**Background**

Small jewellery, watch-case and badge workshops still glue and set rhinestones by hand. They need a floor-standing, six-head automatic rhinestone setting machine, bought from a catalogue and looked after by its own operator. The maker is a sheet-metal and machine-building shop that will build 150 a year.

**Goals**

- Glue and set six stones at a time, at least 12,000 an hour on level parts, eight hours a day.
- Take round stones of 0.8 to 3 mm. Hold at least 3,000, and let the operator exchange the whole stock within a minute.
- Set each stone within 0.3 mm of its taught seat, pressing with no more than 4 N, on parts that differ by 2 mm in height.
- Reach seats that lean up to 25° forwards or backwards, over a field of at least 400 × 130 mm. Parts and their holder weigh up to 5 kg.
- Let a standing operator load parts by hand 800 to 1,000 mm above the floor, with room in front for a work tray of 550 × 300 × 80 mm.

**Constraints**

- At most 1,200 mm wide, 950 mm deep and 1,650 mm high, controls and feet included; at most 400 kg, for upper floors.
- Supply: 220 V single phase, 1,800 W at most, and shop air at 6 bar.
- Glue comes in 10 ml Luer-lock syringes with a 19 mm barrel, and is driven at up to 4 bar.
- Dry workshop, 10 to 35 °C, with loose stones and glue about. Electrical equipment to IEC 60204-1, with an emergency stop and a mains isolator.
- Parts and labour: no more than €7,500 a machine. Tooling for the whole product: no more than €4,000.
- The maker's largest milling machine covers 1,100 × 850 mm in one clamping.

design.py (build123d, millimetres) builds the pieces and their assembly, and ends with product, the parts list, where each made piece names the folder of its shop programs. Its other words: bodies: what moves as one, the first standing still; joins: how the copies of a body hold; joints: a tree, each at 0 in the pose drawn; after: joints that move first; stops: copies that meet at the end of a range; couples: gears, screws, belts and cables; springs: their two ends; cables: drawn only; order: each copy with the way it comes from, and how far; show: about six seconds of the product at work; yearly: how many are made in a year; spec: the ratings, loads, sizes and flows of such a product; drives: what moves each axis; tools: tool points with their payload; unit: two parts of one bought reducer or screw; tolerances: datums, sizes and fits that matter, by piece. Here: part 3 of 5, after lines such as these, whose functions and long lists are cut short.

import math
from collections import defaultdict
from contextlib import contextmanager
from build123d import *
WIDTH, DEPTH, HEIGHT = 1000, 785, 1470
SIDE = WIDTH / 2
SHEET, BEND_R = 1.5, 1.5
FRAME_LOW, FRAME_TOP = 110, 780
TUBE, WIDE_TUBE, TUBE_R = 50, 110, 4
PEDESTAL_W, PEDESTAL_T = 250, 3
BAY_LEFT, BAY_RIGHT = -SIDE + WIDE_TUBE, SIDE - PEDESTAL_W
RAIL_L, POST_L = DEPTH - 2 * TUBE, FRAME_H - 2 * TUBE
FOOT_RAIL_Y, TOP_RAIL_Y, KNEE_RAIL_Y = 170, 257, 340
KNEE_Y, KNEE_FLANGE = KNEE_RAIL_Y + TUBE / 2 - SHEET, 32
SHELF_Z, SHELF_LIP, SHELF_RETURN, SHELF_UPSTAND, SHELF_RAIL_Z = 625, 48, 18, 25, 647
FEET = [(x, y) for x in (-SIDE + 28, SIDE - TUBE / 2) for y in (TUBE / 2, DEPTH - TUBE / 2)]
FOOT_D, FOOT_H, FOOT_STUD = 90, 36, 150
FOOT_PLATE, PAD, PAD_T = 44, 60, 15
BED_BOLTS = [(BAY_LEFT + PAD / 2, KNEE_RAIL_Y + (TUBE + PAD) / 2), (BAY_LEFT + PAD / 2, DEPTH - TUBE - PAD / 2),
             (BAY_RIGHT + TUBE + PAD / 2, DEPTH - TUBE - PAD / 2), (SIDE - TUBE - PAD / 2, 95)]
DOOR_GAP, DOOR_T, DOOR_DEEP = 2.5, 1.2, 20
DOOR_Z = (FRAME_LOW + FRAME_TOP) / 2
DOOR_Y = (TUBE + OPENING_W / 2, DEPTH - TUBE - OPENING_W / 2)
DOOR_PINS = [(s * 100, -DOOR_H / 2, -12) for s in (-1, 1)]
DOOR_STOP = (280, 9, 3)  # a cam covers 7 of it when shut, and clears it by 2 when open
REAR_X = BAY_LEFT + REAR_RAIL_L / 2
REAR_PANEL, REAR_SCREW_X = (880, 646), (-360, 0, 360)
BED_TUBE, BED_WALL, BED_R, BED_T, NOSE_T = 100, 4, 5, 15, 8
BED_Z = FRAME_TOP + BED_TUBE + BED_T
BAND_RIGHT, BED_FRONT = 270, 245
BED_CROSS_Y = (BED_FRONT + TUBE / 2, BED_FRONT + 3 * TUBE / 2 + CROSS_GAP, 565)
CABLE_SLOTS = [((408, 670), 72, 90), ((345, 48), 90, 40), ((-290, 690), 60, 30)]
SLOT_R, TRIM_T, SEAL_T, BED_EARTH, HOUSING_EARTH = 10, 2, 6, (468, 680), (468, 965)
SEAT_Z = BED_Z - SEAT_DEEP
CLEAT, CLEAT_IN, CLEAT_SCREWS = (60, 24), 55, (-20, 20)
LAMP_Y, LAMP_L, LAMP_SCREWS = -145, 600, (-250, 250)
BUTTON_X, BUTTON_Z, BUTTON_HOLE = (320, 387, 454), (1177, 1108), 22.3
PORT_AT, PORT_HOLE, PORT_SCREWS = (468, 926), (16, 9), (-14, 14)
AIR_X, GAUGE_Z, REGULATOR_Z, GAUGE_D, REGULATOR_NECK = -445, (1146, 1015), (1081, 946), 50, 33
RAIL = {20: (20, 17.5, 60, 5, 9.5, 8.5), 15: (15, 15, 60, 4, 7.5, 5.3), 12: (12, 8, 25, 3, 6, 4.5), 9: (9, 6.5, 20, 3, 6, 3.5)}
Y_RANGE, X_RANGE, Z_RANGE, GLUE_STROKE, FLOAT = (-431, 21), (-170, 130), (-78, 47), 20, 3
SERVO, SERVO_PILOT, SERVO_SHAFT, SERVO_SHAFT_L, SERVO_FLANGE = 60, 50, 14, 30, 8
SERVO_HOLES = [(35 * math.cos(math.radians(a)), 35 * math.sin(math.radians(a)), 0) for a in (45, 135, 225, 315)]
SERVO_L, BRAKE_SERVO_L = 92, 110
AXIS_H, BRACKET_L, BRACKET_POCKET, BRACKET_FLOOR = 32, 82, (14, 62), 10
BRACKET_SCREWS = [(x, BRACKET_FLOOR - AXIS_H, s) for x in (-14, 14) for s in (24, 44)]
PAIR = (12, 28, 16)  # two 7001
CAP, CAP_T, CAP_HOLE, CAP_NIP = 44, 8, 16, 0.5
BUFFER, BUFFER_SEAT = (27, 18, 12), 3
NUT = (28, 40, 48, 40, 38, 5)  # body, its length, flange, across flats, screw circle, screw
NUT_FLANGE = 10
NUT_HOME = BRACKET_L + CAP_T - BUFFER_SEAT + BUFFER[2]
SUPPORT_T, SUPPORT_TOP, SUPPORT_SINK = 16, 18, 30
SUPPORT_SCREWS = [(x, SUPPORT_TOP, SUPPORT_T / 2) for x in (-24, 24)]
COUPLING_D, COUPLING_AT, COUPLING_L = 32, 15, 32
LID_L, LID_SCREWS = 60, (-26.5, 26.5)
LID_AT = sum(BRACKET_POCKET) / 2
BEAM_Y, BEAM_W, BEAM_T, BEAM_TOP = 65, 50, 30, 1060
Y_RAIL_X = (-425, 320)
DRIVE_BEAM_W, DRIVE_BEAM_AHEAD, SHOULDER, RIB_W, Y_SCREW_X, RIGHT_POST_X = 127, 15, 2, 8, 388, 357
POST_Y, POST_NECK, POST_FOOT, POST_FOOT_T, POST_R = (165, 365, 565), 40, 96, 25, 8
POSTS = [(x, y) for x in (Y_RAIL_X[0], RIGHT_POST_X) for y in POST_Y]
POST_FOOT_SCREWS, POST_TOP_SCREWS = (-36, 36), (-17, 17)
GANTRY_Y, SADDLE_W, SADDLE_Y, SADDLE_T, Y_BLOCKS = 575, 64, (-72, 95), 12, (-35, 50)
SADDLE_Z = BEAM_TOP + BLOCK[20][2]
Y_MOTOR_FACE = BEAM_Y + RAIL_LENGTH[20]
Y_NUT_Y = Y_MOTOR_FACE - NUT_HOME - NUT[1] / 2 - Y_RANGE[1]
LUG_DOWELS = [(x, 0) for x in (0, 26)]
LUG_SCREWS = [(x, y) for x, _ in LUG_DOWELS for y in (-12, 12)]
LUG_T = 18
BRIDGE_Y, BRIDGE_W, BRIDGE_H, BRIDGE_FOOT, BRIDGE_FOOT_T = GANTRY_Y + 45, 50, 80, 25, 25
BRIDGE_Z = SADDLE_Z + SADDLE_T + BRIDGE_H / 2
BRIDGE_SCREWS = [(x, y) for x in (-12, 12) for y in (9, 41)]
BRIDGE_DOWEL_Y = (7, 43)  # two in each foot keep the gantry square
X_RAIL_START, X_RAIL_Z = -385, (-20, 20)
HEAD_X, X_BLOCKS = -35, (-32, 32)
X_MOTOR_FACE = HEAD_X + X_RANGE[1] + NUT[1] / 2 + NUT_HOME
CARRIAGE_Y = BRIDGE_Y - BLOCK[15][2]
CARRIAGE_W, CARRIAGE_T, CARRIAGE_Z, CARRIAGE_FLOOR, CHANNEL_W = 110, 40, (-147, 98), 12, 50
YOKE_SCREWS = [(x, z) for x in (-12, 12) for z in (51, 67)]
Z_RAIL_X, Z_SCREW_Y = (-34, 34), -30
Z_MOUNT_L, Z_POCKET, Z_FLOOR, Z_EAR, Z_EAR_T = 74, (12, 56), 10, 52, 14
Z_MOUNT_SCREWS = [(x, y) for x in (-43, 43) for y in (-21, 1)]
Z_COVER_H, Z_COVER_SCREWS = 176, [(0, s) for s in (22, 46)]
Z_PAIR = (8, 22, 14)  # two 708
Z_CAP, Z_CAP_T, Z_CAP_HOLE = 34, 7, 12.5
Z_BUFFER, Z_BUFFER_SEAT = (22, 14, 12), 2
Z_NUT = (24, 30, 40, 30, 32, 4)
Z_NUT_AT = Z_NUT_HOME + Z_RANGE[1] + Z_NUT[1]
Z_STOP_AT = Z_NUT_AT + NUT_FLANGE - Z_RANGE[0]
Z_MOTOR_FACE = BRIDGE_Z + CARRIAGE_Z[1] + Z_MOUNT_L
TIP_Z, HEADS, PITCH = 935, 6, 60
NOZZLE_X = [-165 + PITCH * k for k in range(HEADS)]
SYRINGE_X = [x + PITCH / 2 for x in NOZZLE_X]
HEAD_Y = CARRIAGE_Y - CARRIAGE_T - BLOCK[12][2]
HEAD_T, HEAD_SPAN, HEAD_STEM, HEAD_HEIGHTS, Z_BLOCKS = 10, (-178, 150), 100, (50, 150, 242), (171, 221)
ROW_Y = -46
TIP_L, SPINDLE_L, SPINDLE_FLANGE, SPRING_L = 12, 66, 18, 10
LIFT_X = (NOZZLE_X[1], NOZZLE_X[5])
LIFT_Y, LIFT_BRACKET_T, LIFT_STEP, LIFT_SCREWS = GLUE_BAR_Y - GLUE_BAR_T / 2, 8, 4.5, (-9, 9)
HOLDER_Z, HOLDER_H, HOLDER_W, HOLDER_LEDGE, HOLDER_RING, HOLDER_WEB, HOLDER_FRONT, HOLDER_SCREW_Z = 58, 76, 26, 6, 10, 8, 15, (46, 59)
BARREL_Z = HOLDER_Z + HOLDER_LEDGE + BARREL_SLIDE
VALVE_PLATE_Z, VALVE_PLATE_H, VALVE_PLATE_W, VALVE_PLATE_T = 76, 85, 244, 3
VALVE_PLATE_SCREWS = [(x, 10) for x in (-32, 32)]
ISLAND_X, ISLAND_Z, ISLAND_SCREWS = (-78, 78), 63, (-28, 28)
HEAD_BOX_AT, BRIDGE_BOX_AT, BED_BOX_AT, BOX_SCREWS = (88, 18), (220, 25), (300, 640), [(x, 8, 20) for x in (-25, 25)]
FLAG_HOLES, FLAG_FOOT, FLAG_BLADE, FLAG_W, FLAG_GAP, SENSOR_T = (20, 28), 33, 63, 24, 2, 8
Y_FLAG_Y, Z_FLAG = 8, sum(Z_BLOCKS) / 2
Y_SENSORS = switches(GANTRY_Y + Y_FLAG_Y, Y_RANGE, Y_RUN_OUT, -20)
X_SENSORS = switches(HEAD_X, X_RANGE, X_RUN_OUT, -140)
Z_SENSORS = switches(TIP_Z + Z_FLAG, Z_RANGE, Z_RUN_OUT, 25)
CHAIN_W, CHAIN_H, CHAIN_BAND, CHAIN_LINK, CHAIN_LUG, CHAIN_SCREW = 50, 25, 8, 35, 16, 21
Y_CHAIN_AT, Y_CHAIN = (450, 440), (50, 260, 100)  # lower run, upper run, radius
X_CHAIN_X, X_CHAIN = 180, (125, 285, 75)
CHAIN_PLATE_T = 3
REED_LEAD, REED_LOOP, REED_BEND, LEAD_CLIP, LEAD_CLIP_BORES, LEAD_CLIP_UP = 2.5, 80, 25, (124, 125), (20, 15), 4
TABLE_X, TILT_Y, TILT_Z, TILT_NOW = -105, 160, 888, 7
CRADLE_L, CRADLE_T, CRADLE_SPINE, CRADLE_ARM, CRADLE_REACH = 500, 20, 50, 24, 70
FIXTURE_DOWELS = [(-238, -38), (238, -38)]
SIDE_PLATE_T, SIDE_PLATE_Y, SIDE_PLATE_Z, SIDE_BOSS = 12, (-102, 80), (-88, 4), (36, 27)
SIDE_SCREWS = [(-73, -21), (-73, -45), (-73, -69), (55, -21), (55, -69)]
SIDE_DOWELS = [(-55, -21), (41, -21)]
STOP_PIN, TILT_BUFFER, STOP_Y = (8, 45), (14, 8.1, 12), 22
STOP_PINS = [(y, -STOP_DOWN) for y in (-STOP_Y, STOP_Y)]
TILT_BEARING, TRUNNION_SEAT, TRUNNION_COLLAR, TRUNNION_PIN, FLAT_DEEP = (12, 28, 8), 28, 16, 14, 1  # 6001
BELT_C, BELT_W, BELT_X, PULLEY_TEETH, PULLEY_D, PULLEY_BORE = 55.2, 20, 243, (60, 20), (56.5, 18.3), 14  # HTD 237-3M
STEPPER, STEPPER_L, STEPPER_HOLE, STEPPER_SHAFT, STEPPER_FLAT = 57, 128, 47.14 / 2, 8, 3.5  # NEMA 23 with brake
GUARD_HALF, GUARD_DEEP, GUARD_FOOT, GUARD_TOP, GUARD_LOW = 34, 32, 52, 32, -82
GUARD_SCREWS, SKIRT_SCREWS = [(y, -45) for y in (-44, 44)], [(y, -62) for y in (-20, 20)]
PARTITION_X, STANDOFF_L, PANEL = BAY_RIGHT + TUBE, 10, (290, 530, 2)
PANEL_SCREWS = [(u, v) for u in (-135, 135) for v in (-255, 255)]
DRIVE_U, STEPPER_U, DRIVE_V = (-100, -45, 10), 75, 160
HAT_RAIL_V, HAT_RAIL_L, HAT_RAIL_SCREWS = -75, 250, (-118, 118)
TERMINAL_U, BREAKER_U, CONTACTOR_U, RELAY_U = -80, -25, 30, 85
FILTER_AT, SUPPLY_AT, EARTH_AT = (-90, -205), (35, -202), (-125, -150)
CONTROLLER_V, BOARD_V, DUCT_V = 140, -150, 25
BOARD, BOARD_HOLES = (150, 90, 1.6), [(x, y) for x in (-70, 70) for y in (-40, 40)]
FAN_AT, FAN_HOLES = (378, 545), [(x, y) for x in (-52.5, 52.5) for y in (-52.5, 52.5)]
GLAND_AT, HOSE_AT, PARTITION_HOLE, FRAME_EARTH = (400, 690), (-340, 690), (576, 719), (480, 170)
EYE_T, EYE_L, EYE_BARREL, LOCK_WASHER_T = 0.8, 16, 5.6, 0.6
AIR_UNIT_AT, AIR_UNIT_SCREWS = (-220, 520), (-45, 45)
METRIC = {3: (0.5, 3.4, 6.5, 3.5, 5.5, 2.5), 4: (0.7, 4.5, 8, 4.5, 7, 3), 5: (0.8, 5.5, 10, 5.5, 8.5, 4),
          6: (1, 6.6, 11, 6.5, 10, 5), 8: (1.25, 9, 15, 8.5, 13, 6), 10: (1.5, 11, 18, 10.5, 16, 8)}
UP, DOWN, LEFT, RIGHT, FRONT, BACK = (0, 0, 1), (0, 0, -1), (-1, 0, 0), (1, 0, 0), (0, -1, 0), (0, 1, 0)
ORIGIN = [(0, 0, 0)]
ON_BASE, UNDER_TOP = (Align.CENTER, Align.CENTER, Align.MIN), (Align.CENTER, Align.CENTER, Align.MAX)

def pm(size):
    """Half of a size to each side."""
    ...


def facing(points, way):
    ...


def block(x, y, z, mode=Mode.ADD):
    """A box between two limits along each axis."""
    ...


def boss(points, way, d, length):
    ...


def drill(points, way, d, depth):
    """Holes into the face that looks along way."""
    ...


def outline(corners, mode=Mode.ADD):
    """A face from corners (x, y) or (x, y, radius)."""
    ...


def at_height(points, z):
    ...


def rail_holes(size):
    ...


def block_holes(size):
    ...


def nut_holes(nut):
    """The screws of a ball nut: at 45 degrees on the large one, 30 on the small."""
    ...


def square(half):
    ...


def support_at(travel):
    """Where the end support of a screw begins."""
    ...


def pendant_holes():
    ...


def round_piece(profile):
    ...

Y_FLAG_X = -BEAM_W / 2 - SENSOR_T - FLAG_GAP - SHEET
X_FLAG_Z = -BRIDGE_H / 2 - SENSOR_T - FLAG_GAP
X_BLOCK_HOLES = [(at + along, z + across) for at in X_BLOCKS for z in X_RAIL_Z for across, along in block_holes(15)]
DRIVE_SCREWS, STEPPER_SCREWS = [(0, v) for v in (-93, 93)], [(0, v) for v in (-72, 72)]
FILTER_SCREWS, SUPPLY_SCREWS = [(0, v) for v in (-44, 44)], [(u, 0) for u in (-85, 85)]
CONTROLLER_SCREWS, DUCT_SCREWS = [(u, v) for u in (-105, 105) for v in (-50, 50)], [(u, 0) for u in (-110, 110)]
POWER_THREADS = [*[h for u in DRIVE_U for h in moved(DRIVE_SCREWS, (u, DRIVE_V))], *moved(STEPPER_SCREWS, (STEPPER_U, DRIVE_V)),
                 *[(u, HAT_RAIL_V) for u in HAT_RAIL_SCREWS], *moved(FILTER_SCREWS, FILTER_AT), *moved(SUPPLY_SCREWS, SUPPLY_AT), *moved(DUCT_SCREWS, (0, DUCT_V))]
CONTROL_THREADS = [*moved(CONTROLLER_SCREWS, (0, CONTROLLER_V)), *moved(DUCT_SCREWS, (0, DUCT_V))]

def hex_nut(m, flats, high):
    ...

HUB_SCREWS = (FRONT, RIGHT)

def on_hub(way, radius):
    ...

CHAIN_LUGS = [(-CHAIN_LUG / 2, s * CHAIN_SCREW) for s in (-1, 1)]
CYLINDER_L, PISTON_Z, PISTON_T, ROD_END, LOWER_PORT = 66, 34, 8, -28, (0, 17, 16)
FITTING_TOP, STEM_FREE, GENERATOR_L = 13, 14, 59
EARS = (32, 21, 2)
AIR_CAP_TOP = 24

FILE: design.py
def make_air_cap():
    """A quarter turn brings its jaws under the barrel's ears, which then bear the 80 N of 4 bar."""
    long, wide, t = EARS
    with BuildPart() as p:
        with BuildSketch(Plane.XY.offset(5)):
            SlotOverall(long + 6, wide + 3)
        extrude(amount=-(5 + 2 * t))
        drill(ORIGIN, UP, long + 0.6, t)
        block(pm(wide + 1), pm(long), (-2 * t, 0), Mode.SUBTRACT)
        add(round_piece([(0, -8), (16, -8), (16, 10), (7, 13), (5, AIR_CAP_TOP), (0, AIR_CAP_TOP)]))
        drill([(0, 0, AIR_CAP_TOP)], UP, 2, AIR_CAP_TOP + 8)
    return p.part


WING_SCREW_L = 10


def make_wing_screw():
    with BuildPart() as p:
        add(round_piece([(0, -WING_SCREW_L), (4, -WING_SCREW_L), (4, 0), (7, 0), (6, 5), (0, 5)]))
        with BuildSketch(Plane.XZ):
            outline([(-2, 1), (2, 1), (10, 5, 2), (8, 11, 2), (0, 4), (-8, 11, 2), (-10, 5, 2)])
        extrude(amount=0.8, both=True)
    return p.part


ISLAND = (80, 42, 40)
VALVE_PORTS = [(-30 + 10 * k, -10, ISLAND[2] + 4) for k in range(HEADS)]
LIFT_PORTS = [(30, v, ISLAND[2] + 4) for v in (-15, -5, 5, 15)]
ISLAND_TOP = [(u, ISLAND[1] / 2 + 4, 12) for u in (-28, 0, 28)]  # air, link and lead


def valve_island(lift):
    with BuildPart() as p:
        block(pm(ISLAND[0]), pm(ISLAND[1]), (0, 22))
        for u, _, _ in VALVE_PORTS + LIFT_PORTS[:lift]:
            block((u - 4.6, u + 4.6), pm(ISLAND[1] - 2), (22, ISLAND[2]))
        boss(VALVE_PORTS + LIFT_PORTS * lift, DOWN, 7, 4)
        boss(ISLAND_TOP, FRONT, 11, 4)
        drill([(u, 0, 0) for u in ISLAND_SCREWS], DOWN, 4, 8)
    return p.part


def make_air_unit():
    """Shut-off valve, filter-regulator, dump valve and pressure switch on one bracket."""
    with BuildPart() as p:
        block(pm(110), pm(20), (0, 2))
        block(pm(60), pm(20), (2, 14))
        block((-80, 80), (-50, -14), (12, 52))
        block(pm(40), (-50, 10), (12, 52))
        boss([(0, -50, 32)], FRONT, 36, 75)
        boss([(0, 10, 32)], BACK, 30, 32)
        boss([(0, -25, 52)], UP, 40, 14)
        boss([(-60, -32, 52)], UP, 26, 16)
        drill([(u, 0, 2) for u in AIR_UNIT_SCREWS], UP, METRIC[5][1], 2)
    return p.part


def make_regulator():
    """The panel's back is z = 0."""
    with BuildPart() as p:
        block(pm(40), pm(40), (-42, 0))
        boss(ORIGIN, UP, REGULATOR_NECK, 11)
        boss(ORIGIN, UP, 18, 30)
    return p.part


def make_regulator_knob():
    with BuildPart() as p:
        add(round_piece([(0, 30), (18, 30), (18, 11), (29, 11), (28, 40), (25, 43), (0, 43)]))
        drill([(15 * math.cos(k * math.pi / 5), 15 * math.sin(k * math.pi / 5), 43) for k in range(10)], UP, 4, 24)
    return p.part


def make_gauge():
    return round_piece([(0, -28), (12, -28), (12, -22), (GAUGE_D, -22), (GAUGE_D, 0), (60, 0), (60, 2), (56, 5), (52, 5), (52, 1), (0, 1)])


def make_gauge_dial():
    with BuildPart() as p:
        boss([(0, 0, 1)], UP, 52, 2)
        with Locations((0, 0, 3)):
            with PolarLocations(21, 11, -45, 297):
                Box(5, 0.8, 0.6, mode=Mode.SUBTRACT)
        boss([(0, 0, 3)], UP, 5, 1)
        with BuildSketch(Plane.XY.offset(3)):
            outline([(1, 1), (-13, 13), (-1, -1)])
        extrude(amount=0.8)
    return p.part


# ================================================================ bought: controls and cabinet
BARREL = 22


def make_legend_plate():
    with BuildPart() as p:
        with BuildSketch():
            outline([(-18, -36, 2), (18, -36, 2), (18, 18, 18), (-18, 18, 18)])
            Circle(BUTTON_HOLE / 2, mode=Mode.SUBTRACT)
        extrude(amount=1.5)
        block(pm(28), (-33, -21), (1.2, 1.5), Mode.SUBTRACT)
    return p.part


def make_button_bezel():
    return round_piece([(0, -18), (BARREL, -18), (BARREL, 0), (32, 0), (32, 8), (30, 11), (25, 11), (25, 3), (0, 3)])


def make_button_cap():
    return round_piece([(0, 3), (25, 3), (25, 11), (23, 12), (0, 12)])


def make_selector_knob():
    with BuildPart() as p:
        add(make_button_cap())
        with BuildSketch(Plane.XY.offset(11)):
            SlotOverall(25, 8, rotation=60)
        extrude(amount=15)
    return p.part


def make_stop_collar():
    return round_piece([(0, -18), (BARREL, -18), (BARREL, 0), (44, 0), (44, 2), (30, 4), (30, 14), (0, 14)])


def make_stop_mushroom():
    return round_piece([(0, 14), (22, 14), (22, 20), (40, 21), (41, 26), (38, 30), (24, 33), (0, 34)])


def make_isolator_plate():
    with BuildPart() as p:
        with BuildSketch():
            RectangleRounded(56, 56, 5)
        extrude(amount=8)
        boss(ORIGIN, DOWN, BARREL, 18)
    return p.part


def make_isolator_knob():
    with BuildPart() as p:
        add(round_piece([(0, 8), (48, 8), (48, 30), (43, 30), (42, 16), (0, 16)]))
        with BuildSketch(Plane.XY.offset(16)):
            SlotOverall(45, 10)
        extrude(amount=18)
    return p.part


SWITCH_DEEP = 42


def switch_body(w, h):
    """It screws onto its operator from behind; the panel's back is z = 0."""
    with BuildPart() as p:
        boss(ORIGIN, DOWN, 30, 18)
        block(pm(w), pm(h), (-SWITCH_DEEP, -18))
        drill(ORIGIN, UP, BARREL, 18)
    return p.part


ISOLATOR_W, SHROUD_LOW, SHROUD_WALL, SHROUD_GLAND_L = 44, -50, 2, 18
SHROUD_GLANDS = [(x, SHROUD_LOW, -34) for x in (-8, 8)]


def make_isolator_shroud():
    """It clips over the switch and shuts against the panel; each lead leaves by a gland."""
    half = ISOLATOR_W / 2
    with BuildPart() as p:
        block(pm(ISOLATOR_W + 2 * SHROUD_WALL), (SHROUD_LOW, half + SHROUD_WALL), (-SWITCH_DEEP - SHROUD_WALL, 0))
        block(pm(ISOLATOR_W), (SHROUD_LOW + SHROUD_WALL, half), (-SWITCH_DEEP, 0), Mode.SUBTRACT)
        boss(SHROUD_GLANDS, FRONT, 15, SHROUD_GLAND_L)
        drill([(x, y - SHROUD_GLAND_L, z) for x, y, z in SHROUD_GLANDS], FRONT, 6.2, SHROUD_GLAND_L + SHROUD_WALL)
    return p.part


PORT_DEEP, PORT_EAR = 20, 8


def make_usb_socket():
    """The panel's back is z = 0."""
    with BuildPart() as p:
        with BuildSketch():
            SlotCenterToCenter(PORT_SCREWS[1] - PORT_SCREWS[0], PORT_HOLE[1] + 2)
        extrude(amount=-PORT_EAR)
        block(pm(PORT_HOLE[0] - 0.5), pm(PORT_HOLE[1] - 0.5), (-PORT_DEEP, SHEET))
        block(pm(12.5), pm(5), (-8, SHEET), Mode.SUBTRACT)
        drill([(x, 0, 0) for x in PORT_SCREWS], UP, 3, PORT_EAR)
    return p.part


def make_lamp():
    with BuildPart() as p:
        with BuildSketch(Plane.YZ):
            outline([(-16, 0), (-16, -24, 12), (16, -24, 12), (16, 0)])
        extrude(amount=LAMP_L / 2, both=True)
        drill([(x, 0, 0) for x in LAMP_SCREWS], UP, 4, 8)
    return p.part


def make_levelling_foot():
    return round_piece([(0, 0), (FOOT_D, 0), (FOOT_D, 7), (FOOT_D - 8, 12), (34, FOOT_H - 6), (26, FOOT_H), (16, FOOT_H), (16, FOOT_STUD), (0, FOOT_STUD)])


def make_lock_barrel():
    with BuildPart() as p:
        add(round_piece([(0, -30), (6, -30), (6, -16), (16, -16), (16, 0), (19, 0), (17, 2.5), (0, 2.5)]))
        block(pm(1.5), pm(9), (0.5, 2.5), Mode.SUBTRACT)
    return p.part


def make_lock_cam():
    with BuildPart() as p:
        with BuildSketch():
            with Locations((0, 4)):
                SlotOverall(24, 14, rotation=90)
            Circle(3, mode=Mode.SUBTRACT)
        extrude(amount=-4)
    return p.part


def drive_case(w, h, deep, screws):
    """A book-shaped drive with a finned side, and plugs at top and bottom."""
    with BuildPart() as p:
        block(pm(w), pm(h), (0, deep))
        block(pm(w), (screws[0][1] - 5, screws[1][1] + 5), (0, 3))
        block(pm(w - 12), pm(h + 16), (0.45 * deep, deep - 2))
        with Locations(*[(-w / 2, 0, 8 + 6 * k) for k in range(5)]):
            Box(16, h, 3, mode=Mode.SUBTRACT)
        block(pm(w - 14), (h / 2 - 30, h / 2 - 16), (deep - 1, deep), Mode.SUBTRACT)  # display
        drill(at_height(screws, 3), UP, METRIC[4][1], 3)
    return p.part


SERVO_DRIVE, STEPPER_DRIVE = (40, 160, 132), (34, 118, 76)


def footed_case(size, screws):
    """A case on a base plate that reaches its screws."""
    w, h, deep = size
    with BuildPart() as p:
        block(pm(w), pm(h), (0, deep))
        block(pm(max(w, 2 * abs(screws[0][0]) + 10)), pm(max(h, 2 * abs(screws[0][1]) + 10)), (0, 2))
        drill(at_height(screws, 2), UP, METRIC[4][1], 2)
    return p.part


FILTER, SUPPLY, CONTROLLER = (50, 74, 32), (159, 97, 30), (196, 130, 38)


def make_hat_rail():
    """EN 60715, 35 x 7.5."""
    with BuildPart() as p:
        with BuildSketch(Plane.YZ):
            outline([(-13.5, 0), (13.5, 0), (13.5, 6.5), (17.5, 6.5), (17.5, 7.5), (12.5, 7.5), (12.5, 1), (-12.5, 1), (-12.5, 7.5), (-17.5, 7.5), (-17.5, 6.5), (-13.5, 6.5)])
        extrude(amount=HAT_RAIL_L / 2, both=True)
        drill([(u, 0, 1) for u in HAT_RAIL_SCREWS], UP, METRIC[4][1], 1)
    return p.part


TERMINALS, BREAKER, CONTACTOR, RELAY = (50, 50, 45), (36, 82, 75), (45, 76, 88), (23, 100, 112)


def rail_device(size):
    """It clips round both lips of the top-hat rail."""
    w, h, deep = size
    with BuildPart() as p:
        block(pm(w), pm(h), (4.5, 0.7 * deep))
        block(pm(w), pm(0.55 * h), (4.5, deep))
        block(pm(w), pm(35), (6.5, 7.5), Mode.SUBTRACT)
        block(pm(w), pm(31), (4.5, 6.5), Mode.SUBTRACT)
    return p.part


DUCT, DUCT_SLOT_PITCH = (250, 44, 100), 22


def make_duct():
    length, w, deep = DUCT
    with BuildPart() as p:
        block(pm(length), pm(w), (0, deep))
        block(pm(length), pm(w + 2), (deep - 2, deep))
        block(pm(length), pm(w - 3), (1.5, deep), Mode.SUBTRACT)
        with Locations((0, 0, 10)):
            with GridLocations(DUCT_SLOT_PITCH, 0, 11, 1):
                Box(12, w + 2, deep, align=ON_BASE, mode=Mode.SUBTRACT)
        drill(at_height(DUCT_SCREWS, 1.5), UP, METRIC[4][1], 1.5)
    return p.part


def make_duct_lid():
    """It clips round the duct's beads."""
    length, w, deep = DUCT
    with BuildPart() as p:
        block(pm(length), pm(w + 4.5), (deep - 3.2, deep + 1.2))
        block(pm(length), pm(w + 2), (deep - 2, deep), Mode.SUBTRACT)
        block(pm(length), pm(w), (deep - 3.2, deep), Mode.SUBTRACT)
    return p.part


def make_fan():
    with BuildPart() as p:
        with BuildSketch():
            RectangleRounded(120, 120, 6)
            Circle(57, mode=Mode.SUBTRACT)
            Circle(21)
            with PolarLocations(38, 7):
                Rectangle(42, 5, rotation=20)
            with Locations(*FAN_HOLES):
                Circle(METRIC[4][1] / 2, mode=Mode.SUBTRACT)
        extrude(amount=25)
    return p.part


def make_fan_filter():
    with BuildPart() as p:
        with BuildSketch():
            RectangleRounded(120, 120, 6)
            with GridLocations(0, 10, 1, 9):
                SlotOverall(92, 7, mode=Mode.SUBTRACT)
            with Locations(*FAN_HOLES):
                Circle(2, mode=Mode.SUBTRACT)
        extrude(amount=-10)
    return p.part


def make_gland():
    with BuildPart() as p:
        add(hex_nut(8.2, 19, 3.5))
        add(round_piece([(8.2, -8), (16, -8), (16, 0), (15.2, 0), (15.2, 5.5), (21.2, 5.5), (21.2, 19), (15.2, 25), (8.2, 25)]))
    return p.part


def make_mains_plug():
    """It lies on z = 0, and its cord leaves at x = 0."""
    with BuildPart() as p:
        with BuildSketch():
            outline([(0, 6), (-22, 8, 10), (-30, 17, 4), (-48, 17, 2), (-48, -17, 2), (-30, -17, 4), (-22, -8, 10), (0, -6)])
        extrude(amount=26)
        for y, z in ((-7, 7), (7, 7), (0, 19)):
            block((-66, -48), (y - 0.75, y + 0.75), (z - 3.2, z + 3.2))
    return p.part


# ================================================================ where each copy goes, in the order of assembly
PLACES, BODIES, JOINS, STEPS = defaultdict(list), defaultdict(list), [], [[]]


def frame_at(origin, x_way, z_way):
    return Plane(origin, x_dir=x_way, z_dir=z_way).location


def way_of(place, local=UP):
    return tuple(round(v, 4) for v in (place * Pos(local)).position - place.position)


def point_of(place, local):
    return tuple(round(v, 2) for v in (place * Pos(local)).position)


def copy_of(piece, place, body="frame"):
    PLACES[piece].append(place)
    name = f"{piece}-{len(PLACES[piece])}"
    BODIES[body].append(name)
    return name


def step(names, way, travel, **how):
    STEPS[-1].append({"put": names, **({"from": way, "travel": travel} if way else {}), **how})
    return names


def put(piece, place, way=UP, travel=60, body="frame", **how):
    return step([copy_of(piece, place, body)], way, travel, **how)[0]


def put_all(piece, places, way=UP, travel=60, body="frame", **how):
    return step([copy_of(piece, place, body) for place in places], way, travel, **how)


def screws(piece, place, points, way, body="frame", clear=8):
    """Screws whose heads bear at these points of a placed piece, on its face that looks along way."""
    length = float(piece.rpartition("x")[2])
    return put_all(piece, [place * at for at in facing(points, way)], way_of(place, way), length + clear, body)


def join(how, name, *others):
    JOINS.extend([name, other, how] for other in others)
    return name


@contextmanager
def bench(name, way=UP, travel=200, **how):
    """What is put inside is built aside, and goes in as one."""
    STEPS.append([])
    yield
    steps = STEPS.pop()
    STEPS[-1].append({"group": name, "steps": steps})
    step(["@" + name], way, travel, **how)


def along_x(x, y, z):
    return frame_at((x, y, z), BACK, RIGHT)


def along_y(x, y, z):
    return frame_at((x, y, z), RIGHT, BACK)


def on_front(x, z, y=0):
    return frame_at((x, y, z), RIGHT, FRONT)


def door_place(hand, y):
    return frame_at((hand * SIDE, y, DOOR_Z), (0, hand, 0), (hand, 0, 0))


def panel_place(y):
    return along_x(PARTITION_X + STANDOFF_L, y, DOOR_Z)


CONTROL_AT, POWER_AT = (panel_place(y) for y in DOOR_Y)
DEVICE, PLUG_AT = Pos(0, 0, PANEL[2]), Pos(GLAND_AT[0] - 200, GLAND_AT[1], 0)
AIR_UNIT = frame_at((AIR_UNIT_AT[0], KNEE_Y + SHEET, AIR_UNIT_AT[1]), LEFT, BACK)


LUGS = defaultdict(list)


def earth_lugs(name, face, turns):
    """A toothed washer that bites the bare metal, and the lugs on it. Gives their top."""
    put("Earth lock washer", face, way_of(face), 20)
    for k, turn in enumerate(turns):
        LUGS[name].append(face * Pos(0, 0, LOCK_WASHER_T + k * EYE_T) * Rot(0, 0, turn))
        put("Earth lug", LUGS[name][-1], way_of(face), 20)
    return face * Pos(0, 0, LOCK_WASHER_T + len(turns) * EYE_T)


def earth_stud(sheet, place):
    """A stud of its own, pressed through the loose sheet from the far side."""
    join("press", sheet, put("Earth stud", place, way_of(place, DOWN), 20))

def earth_point(name, place, t, turns):
    put("Nut M5", earth_lugs(name, place * Pos(0, 0, t), turns), way_of(place), 20)


def clinch_nuts(sheet, place, points, way, body="frame"):
    """Pressed into the face that looks along way."""
    join("press", sheet, *put_all("Clinch nut", [place * at for at in facing(points, way)], way_of(place, way), 10, body))


def lay_frame():
    """MIG fillets join the tubes; the sheets get their nuts, studs and standoffs under the press, and are then stitch-welded in."""
    low, top, half = FRAME_LOW + TUBE / 2, FRAME_TOP - TUBE / 2, TUBE / 2
    left_x, inner_x, right_x, rear_y = -SIDE + WIDE_TUBE / 2, BAY_RIGHT + half, SIDE - half, DEPTH - half
    front_leg = put("Left leg", Pos(left_x, half, FRAME_LOW))
    left_low = join("weld", put("Left rail", along_y(left_x, TUBE, low), BACK), front_leg)
    left_post = join("weld", put("Left post", Pos(left_x, DEPTH / 2, low + half)), left_low)
    left_top = join("weld", put("Left rail", along_y(left_x, TUBE, top)), front_leg, left_post)
    rear_leg = join("weld", put("Left leg", Pos(left_x, rear_y, FRAME_LOW), BACK), left_low, left_top)
    left_shelf = join("weld", put("Shelf rail", along_y(BAY_LEFT - half, TUBE, SHELF_RAIL_Z), RIGHT), front_leg, left_post)
    rear = [join("weld", put("Rear rail", along_x(BAY_LEFT, rear_y, z), RIGHT), rear_leg) for z in (low, top)]
    corner = join("weld", put("Corner leg", Pos(right_x, rear_y, FRAME_LOW), RIGHT), *rear)
    cross = [join("weld", put("Cross rail", along_x(BAY_LEFT, y, z), RIGHT), rail)
             for y, z, rail in ((FOOT_RAIL_Y, low, left_low), (KNEE_RAIL_Y, low, left_low), (TOP_RAIL_Y, top, left_top), (KNEE_RAIL_Y, top, left_top))]
    inner_low = join("weld", put("Side rail", along_y(inner_x, TUBE, low), DOWN), rear[0], *cross[:2])
    inner_post = join("weld", put("Door post", Pos(inner_x, DEPTH / 2, low + half)), inner_low)
    inner_top = join("weld", put("Side rail", along_y(inner_x, TUBE, top)), rear[1], inner_post, *cross[2:])
    right_shelf = join("weld", put("Shelf rail", along_y(inner_x, TUBE, SHELF_RAIL_Z), FRONT), inner_post)
    right_low = join("weld", put("Side rail", along_y(right_x, TUBE, low), RIGHT), corner)
    right_post = join("weld", put("Door post", Pos(right_x, DEPTH / 2, low + half), RIGHT), right_low)
    right_top = join("weld", put("Side rail", along_y(right_x, TUBE, top)), corner, right_post)
    with bench("pedestal leg", FRONT, 60):
        pedestal = put("Pedestal leg", Pos(BAY_RIGHT, 0, FRAME_LOW))
        join("weld", put("Pedestal cap", Pos(inner_x, half, FRAME_TOP - PEDESTAL_T), UP, 20), pedestal)
        clinch_nuts(pedestal, Pos(0, PEDESTAL_T, 0), [(x, 0, z) for x, z in pendant_holes()], BACK)
    join("weld", pedestal, inner_low, inner_top, right_low, right_top, right_shelf)
    for (x, y), leg in zip(FEET, (front_leg, rear_leg, pedestal, corner)):
        join("weld", put("Foot plate", Pos(x, y, FRAME_LOW), DOWN), leg)
    with bench("knee wall", BACK, 100):
        wall = put("Knee wall", Pos(BAY_LEFT, KNEE_Y, low + half))
        join("press", wall, *put_all("Stud", [AIR_UNIT * Pos(u, 0, -SHEET) for u in AIR_UNIT_SCREWS], FRONT, 20))
    join("weld", wall, left_post, inner_post)
    join("weld", put("Shelf", Pos(BAY_LEFT, 0, SHELF_Z), FRONT, 400), front_leg, pedestal, left_shelf, right_shelf, wall)
    earth = along_x(PARTITION_X, *FRAME_EARTH)
    with bench("partition", UP, 700):
        partition = put("Partition", along_x(PARTITION_X, DEPTH / 2, DOOR_Z))
        standoffs = [panel * Pos(u, v, -STANDOFF_L) for panel in (CONTROL_AT, POWER_AT) for u, v in PANEL_SCREWS]
        join("press", partition, *put_all("Plate standoff", standoffs, LEFT, 15))
        earth_stud(partition, earth)
    join("weld", partition, inner_low, inner_top)
    for (x, y), rail in zip(BED_BOLTS, (left_top, left_top, inner_top, right_top)):
        join("weld", put("Bed pad", Pos(x, y, FRAME_TOP - PAD_T)), rail)
    for hand, upper, lower in ((-1, left_top, left_low), (1, right_top, right_low)):
        for y in DOOR_Y:
            door = door_place(hand, y)
            join("weld", put("Door stop", door * Pos(0, (POST_L - DOOR_STOP[1]) / 2, -DOOR_DEEP - DOOR_STOP[2]), DOWN), upper)
            join("weld", lower, *put_all("Door pin", [Pos(point_of(door, pin)) * Pos(0, 0, -DOOR_GAP) for pin in DOOR_PINS]))
    join("weld", put("Cabinet floor", Pos(0, 0, FRAME_LOW - SHEET), DOWN), left_low, cross[1], inner_low, right_low, rear[0], pedestal)
    earth_point("frame", earth, SHEET, (-90,))
    join("snap", put("Partition grommet", along_x(PARTITION_X, *PARTITION_HOLE), RIGHT, 15), partition)
    for rail, z in zip(rear, (low, top)):
        join("press", rail, *put_all("Rivet nut", [along_y(REAR_X + x, DEPTH, z) for x in REAR_SCREW_X], BACK, 15))
    put_all("Foot washer", [Pos(x, y, FRAME_LOW - 3) for x, y in FEET], DOWN)
    put_all("Foot nut", [Pos(x, y, FRAME_LOW - 3 - 14.8) for x, y in FEET], DOWN)
    put_all("Levelling foot", [Pos(x, y, 0) for x, y in FEET], DOWN)


def lay_cabinet():
    fan = Pos(*FAN_AT, FRAME_LOW)
    put("Fan", fan)
    put("Fan filter", fan * Pos(0, 0, -SHEET), DOWN, 20)
    screws("Cap screw M4x35", fan, at_height(FAN_HOLES, 25), UP)
    put_all("Gland", [Pos(x, y, FRAME_LOW - SHEET) * Rot(180, 0, 0) for x, y in (GLAND_AT, HOSE_AT)], DOWN, 20)
    put_all("Gland nut", [Pos(x, y, FRAME_LOW) for x, y in (GLAND_AT, HOSE_AT)], UP, 90)
    put("Mains plug", PLUG_AT, BACK, 100)
    put("Air unit", AIR_UNIT, BACK)
    put_all("Nut M5", [AIR_UNIT * Pos(u, 0, 2) for u in AIR_UNIT_SCREWS], BACK, 20)

    def device(piece, panel, at, holes, foot):
        place = panel * DEVICE * Pos(*at)
        name = put(piece, place, RIGHT)
        screws("Button screw M4x8", place, at_height(holes, foot), UP)
        return name

    def duct(panel):
        trough = device("Wiring duct", panel, (0, DUCT_V), DUCT_SCREWS, 1.5)
        join("clamp", trough, put("Duct lid", panel * DEVICE * Pos(0, DUCT_V), BACK, DUCT[0] + 10))

    with bench("power plate", RIGHT, 250):
        plate = put("Power plate", POWER_AT)
        clinch_nuts(plate, POWER_AT, at_height(POWER_THREADS, 0), DOWN)
        earth_stud(plate, POWER_AT * Pos(*EARTH_AT))
        earth_point("plate", POWER_AT * Pos(*EARTH_AT), PANEL[2], (0, 180))
        rail = device("Hat rail", POWER_AT, (0, HAT_RAIL_V), [(u, 0) for u in HAT_RAIL_SCREWS], 1)
        for piece, u in (("Terminal block", TERMINAL_U), ("Breaker", BREAKER_U), ("Contactor", CONTACTOR_U), ("Safety relay", RELAY_U)):
            join("clamp", rail, put(piece, POWER_AT * DEVICE * Pos(u, HAT_RAIL_V), BACK, 250))
        duct(POWER_AT)
        device("Mains filter", POWER_AT, FILTER_AT, FILTER_SCREWS, 2)
        device("Power supply", POWER_AT, SUPPLY_AT, SUPPLY_SCREWS, 2)
        device("Stepper driver", POWER_AT, (STEPPER_U, DRIVE_V), STEPPER_SCREWS, 3)
        for u in DRIVE_U:
            device("Servo drive", POWER_AT, (u, DRIVE_V), DRIVE_SCREWS, 3)
    screws("Button screw M5x10", POWER_AT, at_height(PANEL_SCREWS, PANEL[2]), UP)
    with bench("control plate", RIGHT, 250):
        plate = put("Control plate", CONTROL_AT)
        clinch_nuts(plate, CONTROL_AT, at_height(CONTROL_THREADS, 0), DOWN)
        board = CONTROL_AT * Pos(0, BOARD_V, STANDOFF_L)
        join("press", plate, *put_all("Board standoff", [board * Pos(u, v, -STANDOFF_L) for u, v in BOARD_HOLES], LEFT, 15))
        put("Interface board", board, RIGHT)
        screws("Cap screw M3x8", board, at_height(BOARD_HOLES, BOARD[2]), UP)
        duct(CONTROL_AT)
        device("Motion controller", CONTROL_AT, (0, CONTROLLER_V), CONTROLLER_SCREWS, 2)
    screws("Button screw M5x10", CONTROL_AT, at_height(PANEL_SCREWS, PANEL[2]), UP)


def lay_bed():
    """Welded upside down on its plate and stress-relieved, with the cheeks clamped to a spacer that keeps their faces parallel.
    Then its seats are milled, and the cheeks are drilled by hand through a jig that stands in the bay."""
    middle = FRAME_TOP + BED_TUBE / 2
    plate = put("Bed plate", Pos(0, 0, BED_Z - BED_T))
    sides = [join("weld", put("Bed side tube", frame_at((hand * (SIDE - TUBE / 2), NOSE_T, middle), (hand, 0, 0), BACK), DOWN), plate) for hand in (-1, 1)]
    join("weld", put("Bed rear tube", along_x(-SIDE, DEPTH - TUBE / 2, middle), BACK), plate, *sides)
    join("weld", plate, *put_all("Bed sleeve", [Pos(x, y, FRAME_TOP) for x, y in BED_BOLTS], DOWN))
    cross = [join("weld", put("Bed cross tube", along_x(TUBE - SIDE, y, middle), DOWN, 110), plate, *sides) for y in BED_CROSS_Y]
    for side, nose, piece, nose_x, cheek_x in zip(sides, ("Left nose", "Right nose"), ("Left cheek", "Right cheek"), (-SIDE, BAND_RIGHT), (BAY_LEFT - NOSE_T, BAND_RIGHT)):
        inner = join("weld", put(piece, along_x(cheek_x, NOSE_T, FRAME_TOP), DOWN), plate, cross[0])
        join("weld", put(nose, on_front(nose_x, FRAME_TOP, NOSE_T), FRONT), plate, side, inner)
    join("weld", plate, *put_all("Bed cleat", [on_front(hand * (SIDE - CLEAT_IN), BED_Z, DEPTH - SHEET) for hand in (-1, 1)]))
    for piece, (centre, _, _) in zip(("Rear slot trim", "Panel slot trim", "Hose slot trim"), CABLE_SLOTS):
        put(piece, Pos(*centre, BED_Z - BED_T), None, in_place="wound")  # a strip laid round the edge, drawn without its butt joint
    for slot, (centre, _, _) in zip(("Rear", "Panel", "Hose"), CABLE_SLOTS):
        join("glue", put(f"{slot} slot seal", Pos(*centre, BED_Z - BED_T - TRIM_T), UP, 25), f"{slot} slot trim-1")


CRADLE_AT = Pos(TABLE_X, TILT_Y, TILT_Z) * Rot(TILT_NOW, 0, 0)
TILT_MOTOR = frame_at((BAND_RIGHT, TILT_Y, TILT_Z - BELT_C), FRONT, LEFT)


def bearing(piece, place, way, turns_with, stands_on, travel=40):
    return step([copy_of(piece + " outer ring", place, stands_on), copy_of(piece + " inner ring", place, turns_with)], way, travel)


def lay_tilt():
    left, right = along_x(BAY_LEFT, TILT_Y, TILT_Z), frame_at((BAND_RIGHT, TILT_Y, TILT_Z), FRONT, LEFT)
    belt = frame_at((BELT_X, TILT_Y, TILT_Z), FRONT, LEFT)
    with bench("cradle", UP, 150):
        cradle = put("Cradle", CRADLE_AT, body="cradle")
        trunnions = [put(piece, CRADLE_AT * frame_at((hand * CRADLE_L / 2, 0, 0), (0, -hand, 0) if hand < 0 else BACK, (hand, 0, 0)), (hand, 0, 0), 40, "cradle")
                     for piece, hand in (("Idle trunnion", -1), ("Drive trunnion", 1))]
        pins = put_all("Spring pin", [CRADLE_AT * Pos(hand * (CRADLE_L / 2 - TRUNNION_PIN), 0, -CRADLE_T / 2) for hand in (-1, 1)], way_of(CRADLE_AT), 25, "cradle")
        join("press", cradle, *pins, *put_all("Dowel 6x16", [CRADLE_AT * Pos(x, y, 0) for x, y in FIXTURE_DOWELS], way_of(CRADLE_AT), 20, "cradle"))
        pulley_at = CRADLE_AT * along_x(BELT_X - TABLE_X, 0, 0)
        put("Cradle pulley", pulley_at, RIGHT, 40, "cradle")
        put("Set screw with thread lock M5x12", pulley_at * facing([(0, PULLEY_BORE / 2 - FLAT_DEEP + 12, 0)], BACK)[0], way_of(CRADLE_AT), 20, "cradle")
        put("Tilt belt", belt, None, in_place="wound")  # an endless belt, slipped over the pulley before the side plate goes on
        left_seat, right_seat = (plate * Pos(0, 0, SIDE_PLATE_T - TILT_BEARING[2]) for plate in (left, right))
        outer, inner = bearing("Tilt bearing", left_seat, LEFT, "cradle", "frame")
        join("press", inner, trunnions[0])
        with bench("left bearing plate", LEFT, 50):
            plate = join("press", put("Left side plate", left), outer)
            for y, z in STOP_PINS:
                pin = join("press", put("Dowel 8x45", left * Pos(y, z), RIGHT, 20), plate)
                join("glue", put("Tilt buffer", left * Pos(y, z, STOP_PIN[1] - TILT_BUFFER[2]), RIGHT, 20), pin)
        with bench("right bearing plate", RIGHT, 30):
            plate = put("Right side plate", right)
            join("press", plate, bearing("Tilt bearing", right_seat, LEFT, "cradle", "frame")[0])
    for side, plate, hand in (("Left", left, 1), ("Right", right, -1)):  # the axis is set parallel to the bed's seats, then reamed and pinned
        screws("Cap screw M6x12", plate, [(hand * y, z, SIDE_PLATE_T - METRIC[6][3]) for y, z in SIDE_SCREWS], UP)
        for pin in put_all("Dowel 6x20", [plate * Pos(hand * y, z, -NOSE_T) for y, z in SIDE_DOWELS], way_of(plate), 21):
            join("press", pin, f"{side} side plate-1", f"{side} cheek-1")
    with bench("tilt motor", None, path=[(48, 0, 0), (0, 0, -120)]):
        small = belt * Pos(0, -BELT_C, 0)
        step([copy_of("Tilt motor", TILT_MOTOR), copy_of("Tilt motor shaft", TILT_MOTOR, "tilt rotor")], UP, 50)
        put("Motor pulley", small, LEFT, 40, "tilt rotor")
        for way in HUB_SCREWS:
            screws("Set screw with thread lock M4x8", small, [on_hub(way, STEPPER_FLAT + 8)], way, "tilt rotor")
    screws("Cap screw M4x20", TILT_MOTOR, at_height(square(STEPPER_HOLE), SIDE_PLATE_T), UP)
    guard = right * Pos(0, 0, SIDE_PLATE_T)
    with bench("belt guard", UP, 130):
        clinch_nuts(put("Belt guard", guard), guard, at_height(SKIRT_SCREWS, GUARD_DEEP), DOWN)
    screws("Button screw M4x8", guard, at_height(GUARD_SCREWS, SHEET), UP)
    put("Guard skirt", guard, LEFT, 40)
    screws("Button screw M4x8", guard, at_height(SKIRT_SCREWS, GUARD_DEEP + 2 * SHEET), UP)


def guide(size, rails, blocks, screw, on, moves, slide_on):
    """Rails screwed down, then their blocks slid on from one end."""
    for rail in rails:
        put(f"Rail {size}", rail, way_of(rail), 20, on)
        screws(screw, rail, [(0, y, RAIL[size][1] - RAIL[size][5]) for y in rail_holes(size)], UP, on)
    for y in sorted(blocks):
        put_all(f"Block {size}", [rail * Pos(0, y, 0) for rail in rails], way_of(rails[0], BACK), slide_on, moves)


Y_DRIVE = frame_at((Y_SCREW_X, Y_MOTOR_FACE, BEAM_TOP + AXIS_H), RIGHT, FRONT)
X_DRIVE = frame_at((X_MOTOR_FACE, BRIDGE_Y + BRIDGE_W + AXIS_H, BRIDGE_Z), UP, LEFT)
Z_DRIVE = frame_at((HEAD_X, CARRIAGE_Y + Z_SCREW_Y, Z_MOTOR_FACE), RIGHT, DOWN)
Y_MOTOR, X_MOTOR, Z_MOTOR = Y_DRIVE * Rot(0, 0, 180), X_DRIVE, Z_DRIVE * Rot(0, 0, 180)


def screw_drive(axis, drive, travel, bracket, on, moves):
    """Screw, nut, bearings and both supports, built on the bench and screwed to their beam."""
    rotor, far, near = f"{axis} screw", way_of(drive), way_of(drive, DOWN)
    nut_at, support = drive * Pos(0, 0, NUT_HOME + NUT[1] + travel[1]), drive * Pos(0, 0, support_at(travel))
    with bench(rotor, way_of(drive, BACK), 120):
        shaft, _ = step([copy_of(f"{axis} ball screw", drive, rotor), copy_of(f"{axis} ball nut", nut_at, moves)], UP, 50)
        put(bracket, nut_at, near, 260, moves)
        screws("Cap screw M5x20", nut_at, at_height(nut_holes(NUT), NUT_FLANGE), UP, moves)
        with bench(f"{axis} thrust end", near, 80):
            cap_at = drive * Pos(0, 0, BRACKET_L)
            put("Motor bracket", drive, body=on)
            bearing("Thrust pair", cap_at * Pos(0, 0, -PAIR[2]), far, rotor, on)
            cap = put("Bearing cap", cap_at, far, 20, on)
            screws("Cap screw M4x16", cap_at, at_height(square(CAP_HOLE), CAP_T), UP, on)
            join("glue", cap, put("Buffer", cap_at * Pos(0, 0, CAP_T - BUFFER_SEAT), far, 20, on))
        put("Lock nut M12", drive * Pos(0, 0, BRACKET_POCKET[1] - 8), near, 70, rotor)
        buffer = put("Buffer", support * Pos(0, 0, BUFFER_SEAT - BUFFER[2]), far, 50, on)
        join("glue", put("End support", support, far, 50, on), buffer)
        _, inner = bearing("End bearing", support * Pos(0, 0, SUPPORT_T - 8), far, rotor, on)
        join("press", inner, shaft)
        join("snap", put("Screw clip", support * Pos(0, 0, SUPPORT_T) * Rot(0, 0, 180), way_of(drive, BACK), 20, rotor), shaft)
    screws("Cap screw M5x20", drive, BRACKET_SCREWS, BACK, on)
    screws("Cap screw M5x30", support, [(x, y - SUPPORT_SINK, s) for x, y, s in SUPPORT_SCREWS], BACK, on)
    return shaft


def motor(piece, coupling, drive, place, shaft, rotor, on):
    near = way_of(drive, DOWN)
    hub = put(coupling, drive * Pos(0, 0, COUPLING_AT), near, 60, rotor)
    _, motor_shaft = step([copy_of(piece, place, on), copy_of(piece + " shaft", place, rotor)], near, 40)
    join("clamp", hub, shaft, motor_shaft)
    screws("Cap screw M5x16", place, [(x, y, -SERVO_FLANGE) for x, y, _ in SERVO_HOLES], DOWN, on, SERVO_L)


def coupling_lid(drive, body):
    place = drive * frame_at((0, AXIS_H, LID_AT), RIGHT, BACK)
    put("Coupling lid", place, way_of(place), 20, body)
    screws("Button screw with thread lock M4x8", place, [(x, 0, SHEET) for x in LID_SCREWS], UP, body)


def sensors(places, body):
    put_all("Proximity switch", places, way_of(places[0]), 20, body)
    for place in places:
        screws("Cap screw M3x10", place, [(0, 0, SENSOR_T - 3.2)], UP, body)


def sensor_box(place, body):
    put("Sensor box", place, way_of(place), 20, body)
    screws("Cap screw M4x25", place, BOX_SCREWS, UP, body)


def flag(place, way, body):
    put("Sensor flag", place, way_of(place, way), 70 if way == UP else 5, body)
    screws("Cap screw M3x8", place, [(x, 0, 0 if way == UP else -SHEET) for x in FLAG_HOLES], way, body)


def ends_of(fixed, chain):
    lower, upper, radius = chain
    return fixed, fixed * Pos(lower - upper, 0, 2 * radius + CHAIN_H) * Rot(180, 0, 0)


def cable_chain(axis, places, way, on, moves):
    """It is slid in from the side, and screwed on at both ends."""
    fixed, moving = places
    step([copy_of(f"{axis} chain fixed end", fixed, on), copy_of(f"{axis} chain moving end", moving, moves)], way, 70)
    screws("Button screw M4x8", fixed, at_height(CHAIN_LUGS, 4), UP, on)
    screws("Button screw M4x8", moving, at_height(CHAIN_LUGS, -CHAIN_PLATE_T), DOWN, moves)


Y_CHAIN_ENDS = ends_of(frame_at((*Y_CHAIN_AT, BED_Z), FRONT, UP), Y_CHAIN)
X_CHAIN_ENDS = ends_of(Pos(X_CHAIN_X, BRIDGE_Y + BRIDGE_W / 2, BRIDGE_Z + BRIDGE_H / 2), X_CHAIN)
Y_SENSOR_AT = [frame_at((Y_RAIL_X[1] - BEAM_W / 2, y, BEAM_TOP - 11), FRONT, LEFT) for y in Y_SENSORS]
X_SENSOR_AT = [frame_at((x, BRIDGE_Y + BRIDGE_W / 2, BRIDGE_Z - BRIDGE_H / 2), RIGHT, DOWN) for x in X_SENSORS]
Z_SENSOR_AT = [frame_at((HEAD_X + CARRIAGE_W / 2, CARRIAGE_Y - CARRIAGE_T / 2, z), DOWN, RIGHT) for z in Z_SENSORS]
BED_BOX = frame_at((*BED_BOX_AT, BED_Z), BACK, UP)
BRIDGE_BOX = frame_at((BRIDGE_BOX_AT[0], BRIDGE_Y + BRIDGE_BOX_AT[1], BRIDGE_Z - BRIDGE_H / 2), RIGHT, DOWN)
BRIDGE_AT, CARRIAGE_AT, HEAD_AT = Pos(0, BRIDGE_Y, BRIDGE_Z), Pos(HEAD_X, CARRIAGE_Y, BRIDGE_Z), Pos(HEAD_X, HEAD_Y, TIP_Z)
VALVE_PLATE_AT = CARRIAGE_AT * Pos(0, 0, VALVE_PLATE_Z)
HEAD_BOX = VALVE_PLATE_AT * on_front(*HEAD_BOX_AT)
ISLAND_AT = [VALVE_PLATE_AT * on_front(x, ISLAND_Z) for x in ISLAND_X]
CYLINDER_AT = [HEAD_AT * Pos(x, LIFT_Y, HEAD_HEIGHTS[1] + LIFT_BRACKET_T) for x in LIFT_X]
REED_AT = [CYLINDER_AT[1] * Pos(0, 0, z + 1.5) for z in (PISTON_Z - GLUE_STROKE + 4, PISTON_Z)]
LEAD_CLIP_AT = HEAD_AT * frame_at((LEAD_CLIP[0], 0, LEAD_CLIP[1]), UP, BACK)


def lay_y_axis():
    posts = [Pos(x, y, SEAT_Z) for x, y in POSTS]
    put_all("Beam post", posts)
    for post in posts:
        screws("Cap screw M8x35", post, [(0, y, POST_FOOT_T) for y in POST_FOOT_SCREWS], UP)
    beams = [Pos(x, BEAM_Y, BEAM_TOP) for x in Y_RAIL_X]
    for piece, beam, post_x in zip(("Guide beam", "Drive beam"), beams, (Y_RAIL_X[0], RIGHT_POST_X)):
        put(piece, beam)
        screws("Cap screw M6x35", Pos(post_x, 0, BEAM_TOP - METRIC[6][3]), [(x, y, 0) for x in POST_TOP_SCREWS for y in POST_Y], UP)
    sensors(Y_SENSOR_AT, "frame")
    sensor_box(BED_BOX, "frame")
    guide(20, beams, [GANTRY_Y - BEAM_Y + y for y in Y_BLOCKS], "Cap screw M5x20", "frame", "gantry", 200)
    saddles = [Pos(x, GANTRY_Y, SADDLE_Z) for x in Y_RAIL_X]
    for saddle in saddles:
        put("Saddle", saddle, body="gantry")
        screws("Cap screw M5x12", saddle, [(x, at + y, SADDLE_T - METRIC[5][3]) for at in Y_BLOCKS for x, y in block_holes(20)], UP, "gantry")
    flag(saddles[1] * Pos(Y_FLAG_X, Y_FLAG_Y, SADDLE_T + SHEET), UP, "gantry")
    shaft = screw_drive("Y", Y_DRIVE, Y_RANGE, "Y nut bracket", "frame", "gantry")
    motor("Servo motor", "Coupling", Y_DRIVE, Y_MOTOR, shaft, "Y screw", "frame")
    coupling_lid(Y_DRIVE, "frame")
    for pin in put_all("Dowel 6x28", [Pos(Y_RAIL_X[1] + x, Y_NUT_Y + y, SADDLE_Z + 1) for x, y in LUG_DOWELS], UP, 35, "gantry"):
        join("press", pin, "Y nut bracket-1", "Saddle-2")
    plate = Pos(Y_RAIL_X[1], Y_NUT_Y, SADDLE_Z + SADDLE_T + LUG_T)
    put("Chain plate", plate, body="gantry")
    screws("Cap screw M5x30", plate, at_height(LUG_SCREWS, CHAIN_PLATE_T), UP, "gantry")
    cable_chain("Y", Y_CHAIN_ENDS, RIGHT, "frame", "gantry")


def lay_x_axis():
    put("Bridge", BRIDGE_AT, body="gantry")
    screws("Cap screw M6x35", BRIDGE_AT, [(at + x, y, BRIDGE_FOOT_T - BRIDGE_H / 2) for at in Y_RAIL_X for x, y in BRIDGE_SCREWS], UP, "gantry")
    for k, x in enumerate(Y_RAIL_X, 1):  # the bridge is set square, then reamed and pinned
        for pin in put_all("Dowel 6x32", [Pos(x, BRIDGE_Y + y, SADDLE_Z + 1) for y in BRIDGE_DOWEL_Y], UP, 40, "gantry"):
            join("press", pin, "Bridge-1", f"Saddle-{k}")
    sensors(X_SENSOR_AT, "gantry")
    sensor_box(BRIDGE_BOX, "gantry")
    rails = [BRIDGE_AT * frame_at((X_RAIL_START, 0, z), DOWN, FRONT) for z in X_RAIL_Z]
    guide(15, rails, [HEAD_X - X_RAIL_START + x for x in X_BLOCKS], "Cap screw M4x20", "gantry", "carriage", 300)
    put("Carriage", CARRIAGE_AT, FRONT, body="carriage")
    screws("Cap screw M4x12", CARRIAGE_AT, [(x, METRIC[4][3] - CARRIAGE_FLOOR, z) for x, z in X_BLOCK_HOLES], FRONT, "carriage")
    flag(CARRIAGE_AT * frame_at((0, 0, X_FLAG_Z), DOWN, FRONT), DOWN, "carriage")
    shaft = screw_drive("X", X_DRIVE, X_RANGE, "Yoke", "gantry", "carriage")
    screws("Cap screw M5x16", CARRIAGE_AT, [(x, METRIC[5][3] - CARRIAGE_FLOOR, z) for x, z in YOKE_SCREWS], FRONT, "carriage")
    motor("Servo motor", "Coupling", X_DRIVE, X_MOTOR, shaft, "X screw", "gantry")
    coupling_lid(X_DRIVE, "gantry")


def lay_z_axis():
    rails = [CARRIAGE_AT * on_front(x, CARRIAGE_Z[0], -CARRIAGE_T) for x in Z_RAIL_X]
    guide(12, rails, [TIP_Z + z - BRIDGE_Z - CARRIAGE_Z[0] for z in Z_BLOCKS], "Cap screw M3x10", "carriage", "head", 170)
    join("glue", put("Z buffer", Z_DRIVE * Pos(0, 0, Z_STOP_AT), FRONT, 40, "carriage"), "Carriage-1")
    nut_at, cap_at = Z_DRIVE * Pos(0, 0, Z_NUT_AT), Z_DRIVE * Pos(0, 0, Z_MOUNT_L)
    with bench("Z screw", UP, 215):
        shaft, _ = step([copy_of("Z ball screw", Z_DRIVE, "Z screw"), copy_of("Z ball nut", nut_at, "head")], UP, 50)
        put("Z nut block", nut_at, UP, 155, "head")
        screws("Cap screw M4x16", nut_at, at_height(nut_holes(Z_NUT), NUT_FLANGE), UP, "head")
        buffer = put("Z buffer", cap_at * Pos(0, 0, Z_CAP_T - Z_BUFFER_SEAT), UP, 70, "carriage")
        join("glue", put("Z cap", cap_at, UP, 70, "carriage"), buffer)
        bearing("Z thrust pair", cap_at * Pos(0, 0, -Z_PAIR[2]), UP, "Z screw", "carriage", 60)
        put("Z mount", Z_DRIVE, UP, 80, "carriage")
        screws("Cap screw M3x12", cap_at, at_height(square(Z_CAP_HOLE), Z_CAP_T), UP, "carriage")
        put("Lock nut M8", Z_DRIVE * Pos(0, 0, Z_POCKET[1] - 6), UP, 70, "Z screw")
    screws("Cap screw M5x25", Z_DRIVE, at_height(Z_MOUNT_SCREWS, Z_MOUNT_L - Z_EAR_T), DOWN, "carriage")
    motor("Brake motor", "Z coupling", Z_DRIVE, Z_MOTOR, shaft, "Z screw", "carriage")
    put("Z cover", Z_DRIVE, FRONT, 70, "carriage")
    for hand in (-1, 1):
        screws("Button screw M4x8", Z_DRIVE, [(hand * (AXIS_H + SHEET), y, s) for y, s in Z_COVER_SCREWS], (hand, 0, 0), "carriage")
    sensors(Z_SENSOR_AT, "carriage")
    with bench("valve plate", BACK, 60):
        plate = put("Valve plate", VALVE_PLATE_AT, body="carriage")
        clinch_nuts(plate, HEAD_BOX, [(x, y, -VALVE_PLATE_T) for x, y, _ in BOX_SCREWS], DOWN, "carriage")
    screws("Cap screw with thread lock M5x12", VALVE_PLATE_AT, [(x, VALVE_PLATE_T, z) for x, z in VALVE_PLATE_SCREWS], BACK, "carriage")
    for piece, island in zip(("Vacuum valve island", "Glue valve island"), ISLAND_AT):
        put(piece, island, FRONT, body="carriage")
        screws("Button screw with thread lock M4x8", island, [(u, 0, -VALVE_PLATE_T) for u in ISLAND_SCREWS], DOWN, "carriage")
    sensor_box(HEAD_BOX, "carriage")
    cable_chain("X", X_CHAIN_ENDS, BACK, "gantry", "carriage")


SPINDLE_AT = [HEAD_AT * Pos(x, ROW_Y, TIP_L) for x in NOZZLE_X]
SYRINGE_AT = [HEAD_AT * Pos(x, ROW_Y, BARREL_Z) for x in SYRINGE_X]
HOLDER_AT = [HEAD_AT * Pos(x, ROW_Y, HOLDER_Z) for x in SYRINGE_X]
GENERATOR_Z = SPINDLE_L + FITTING_TOP + STEM_FREE
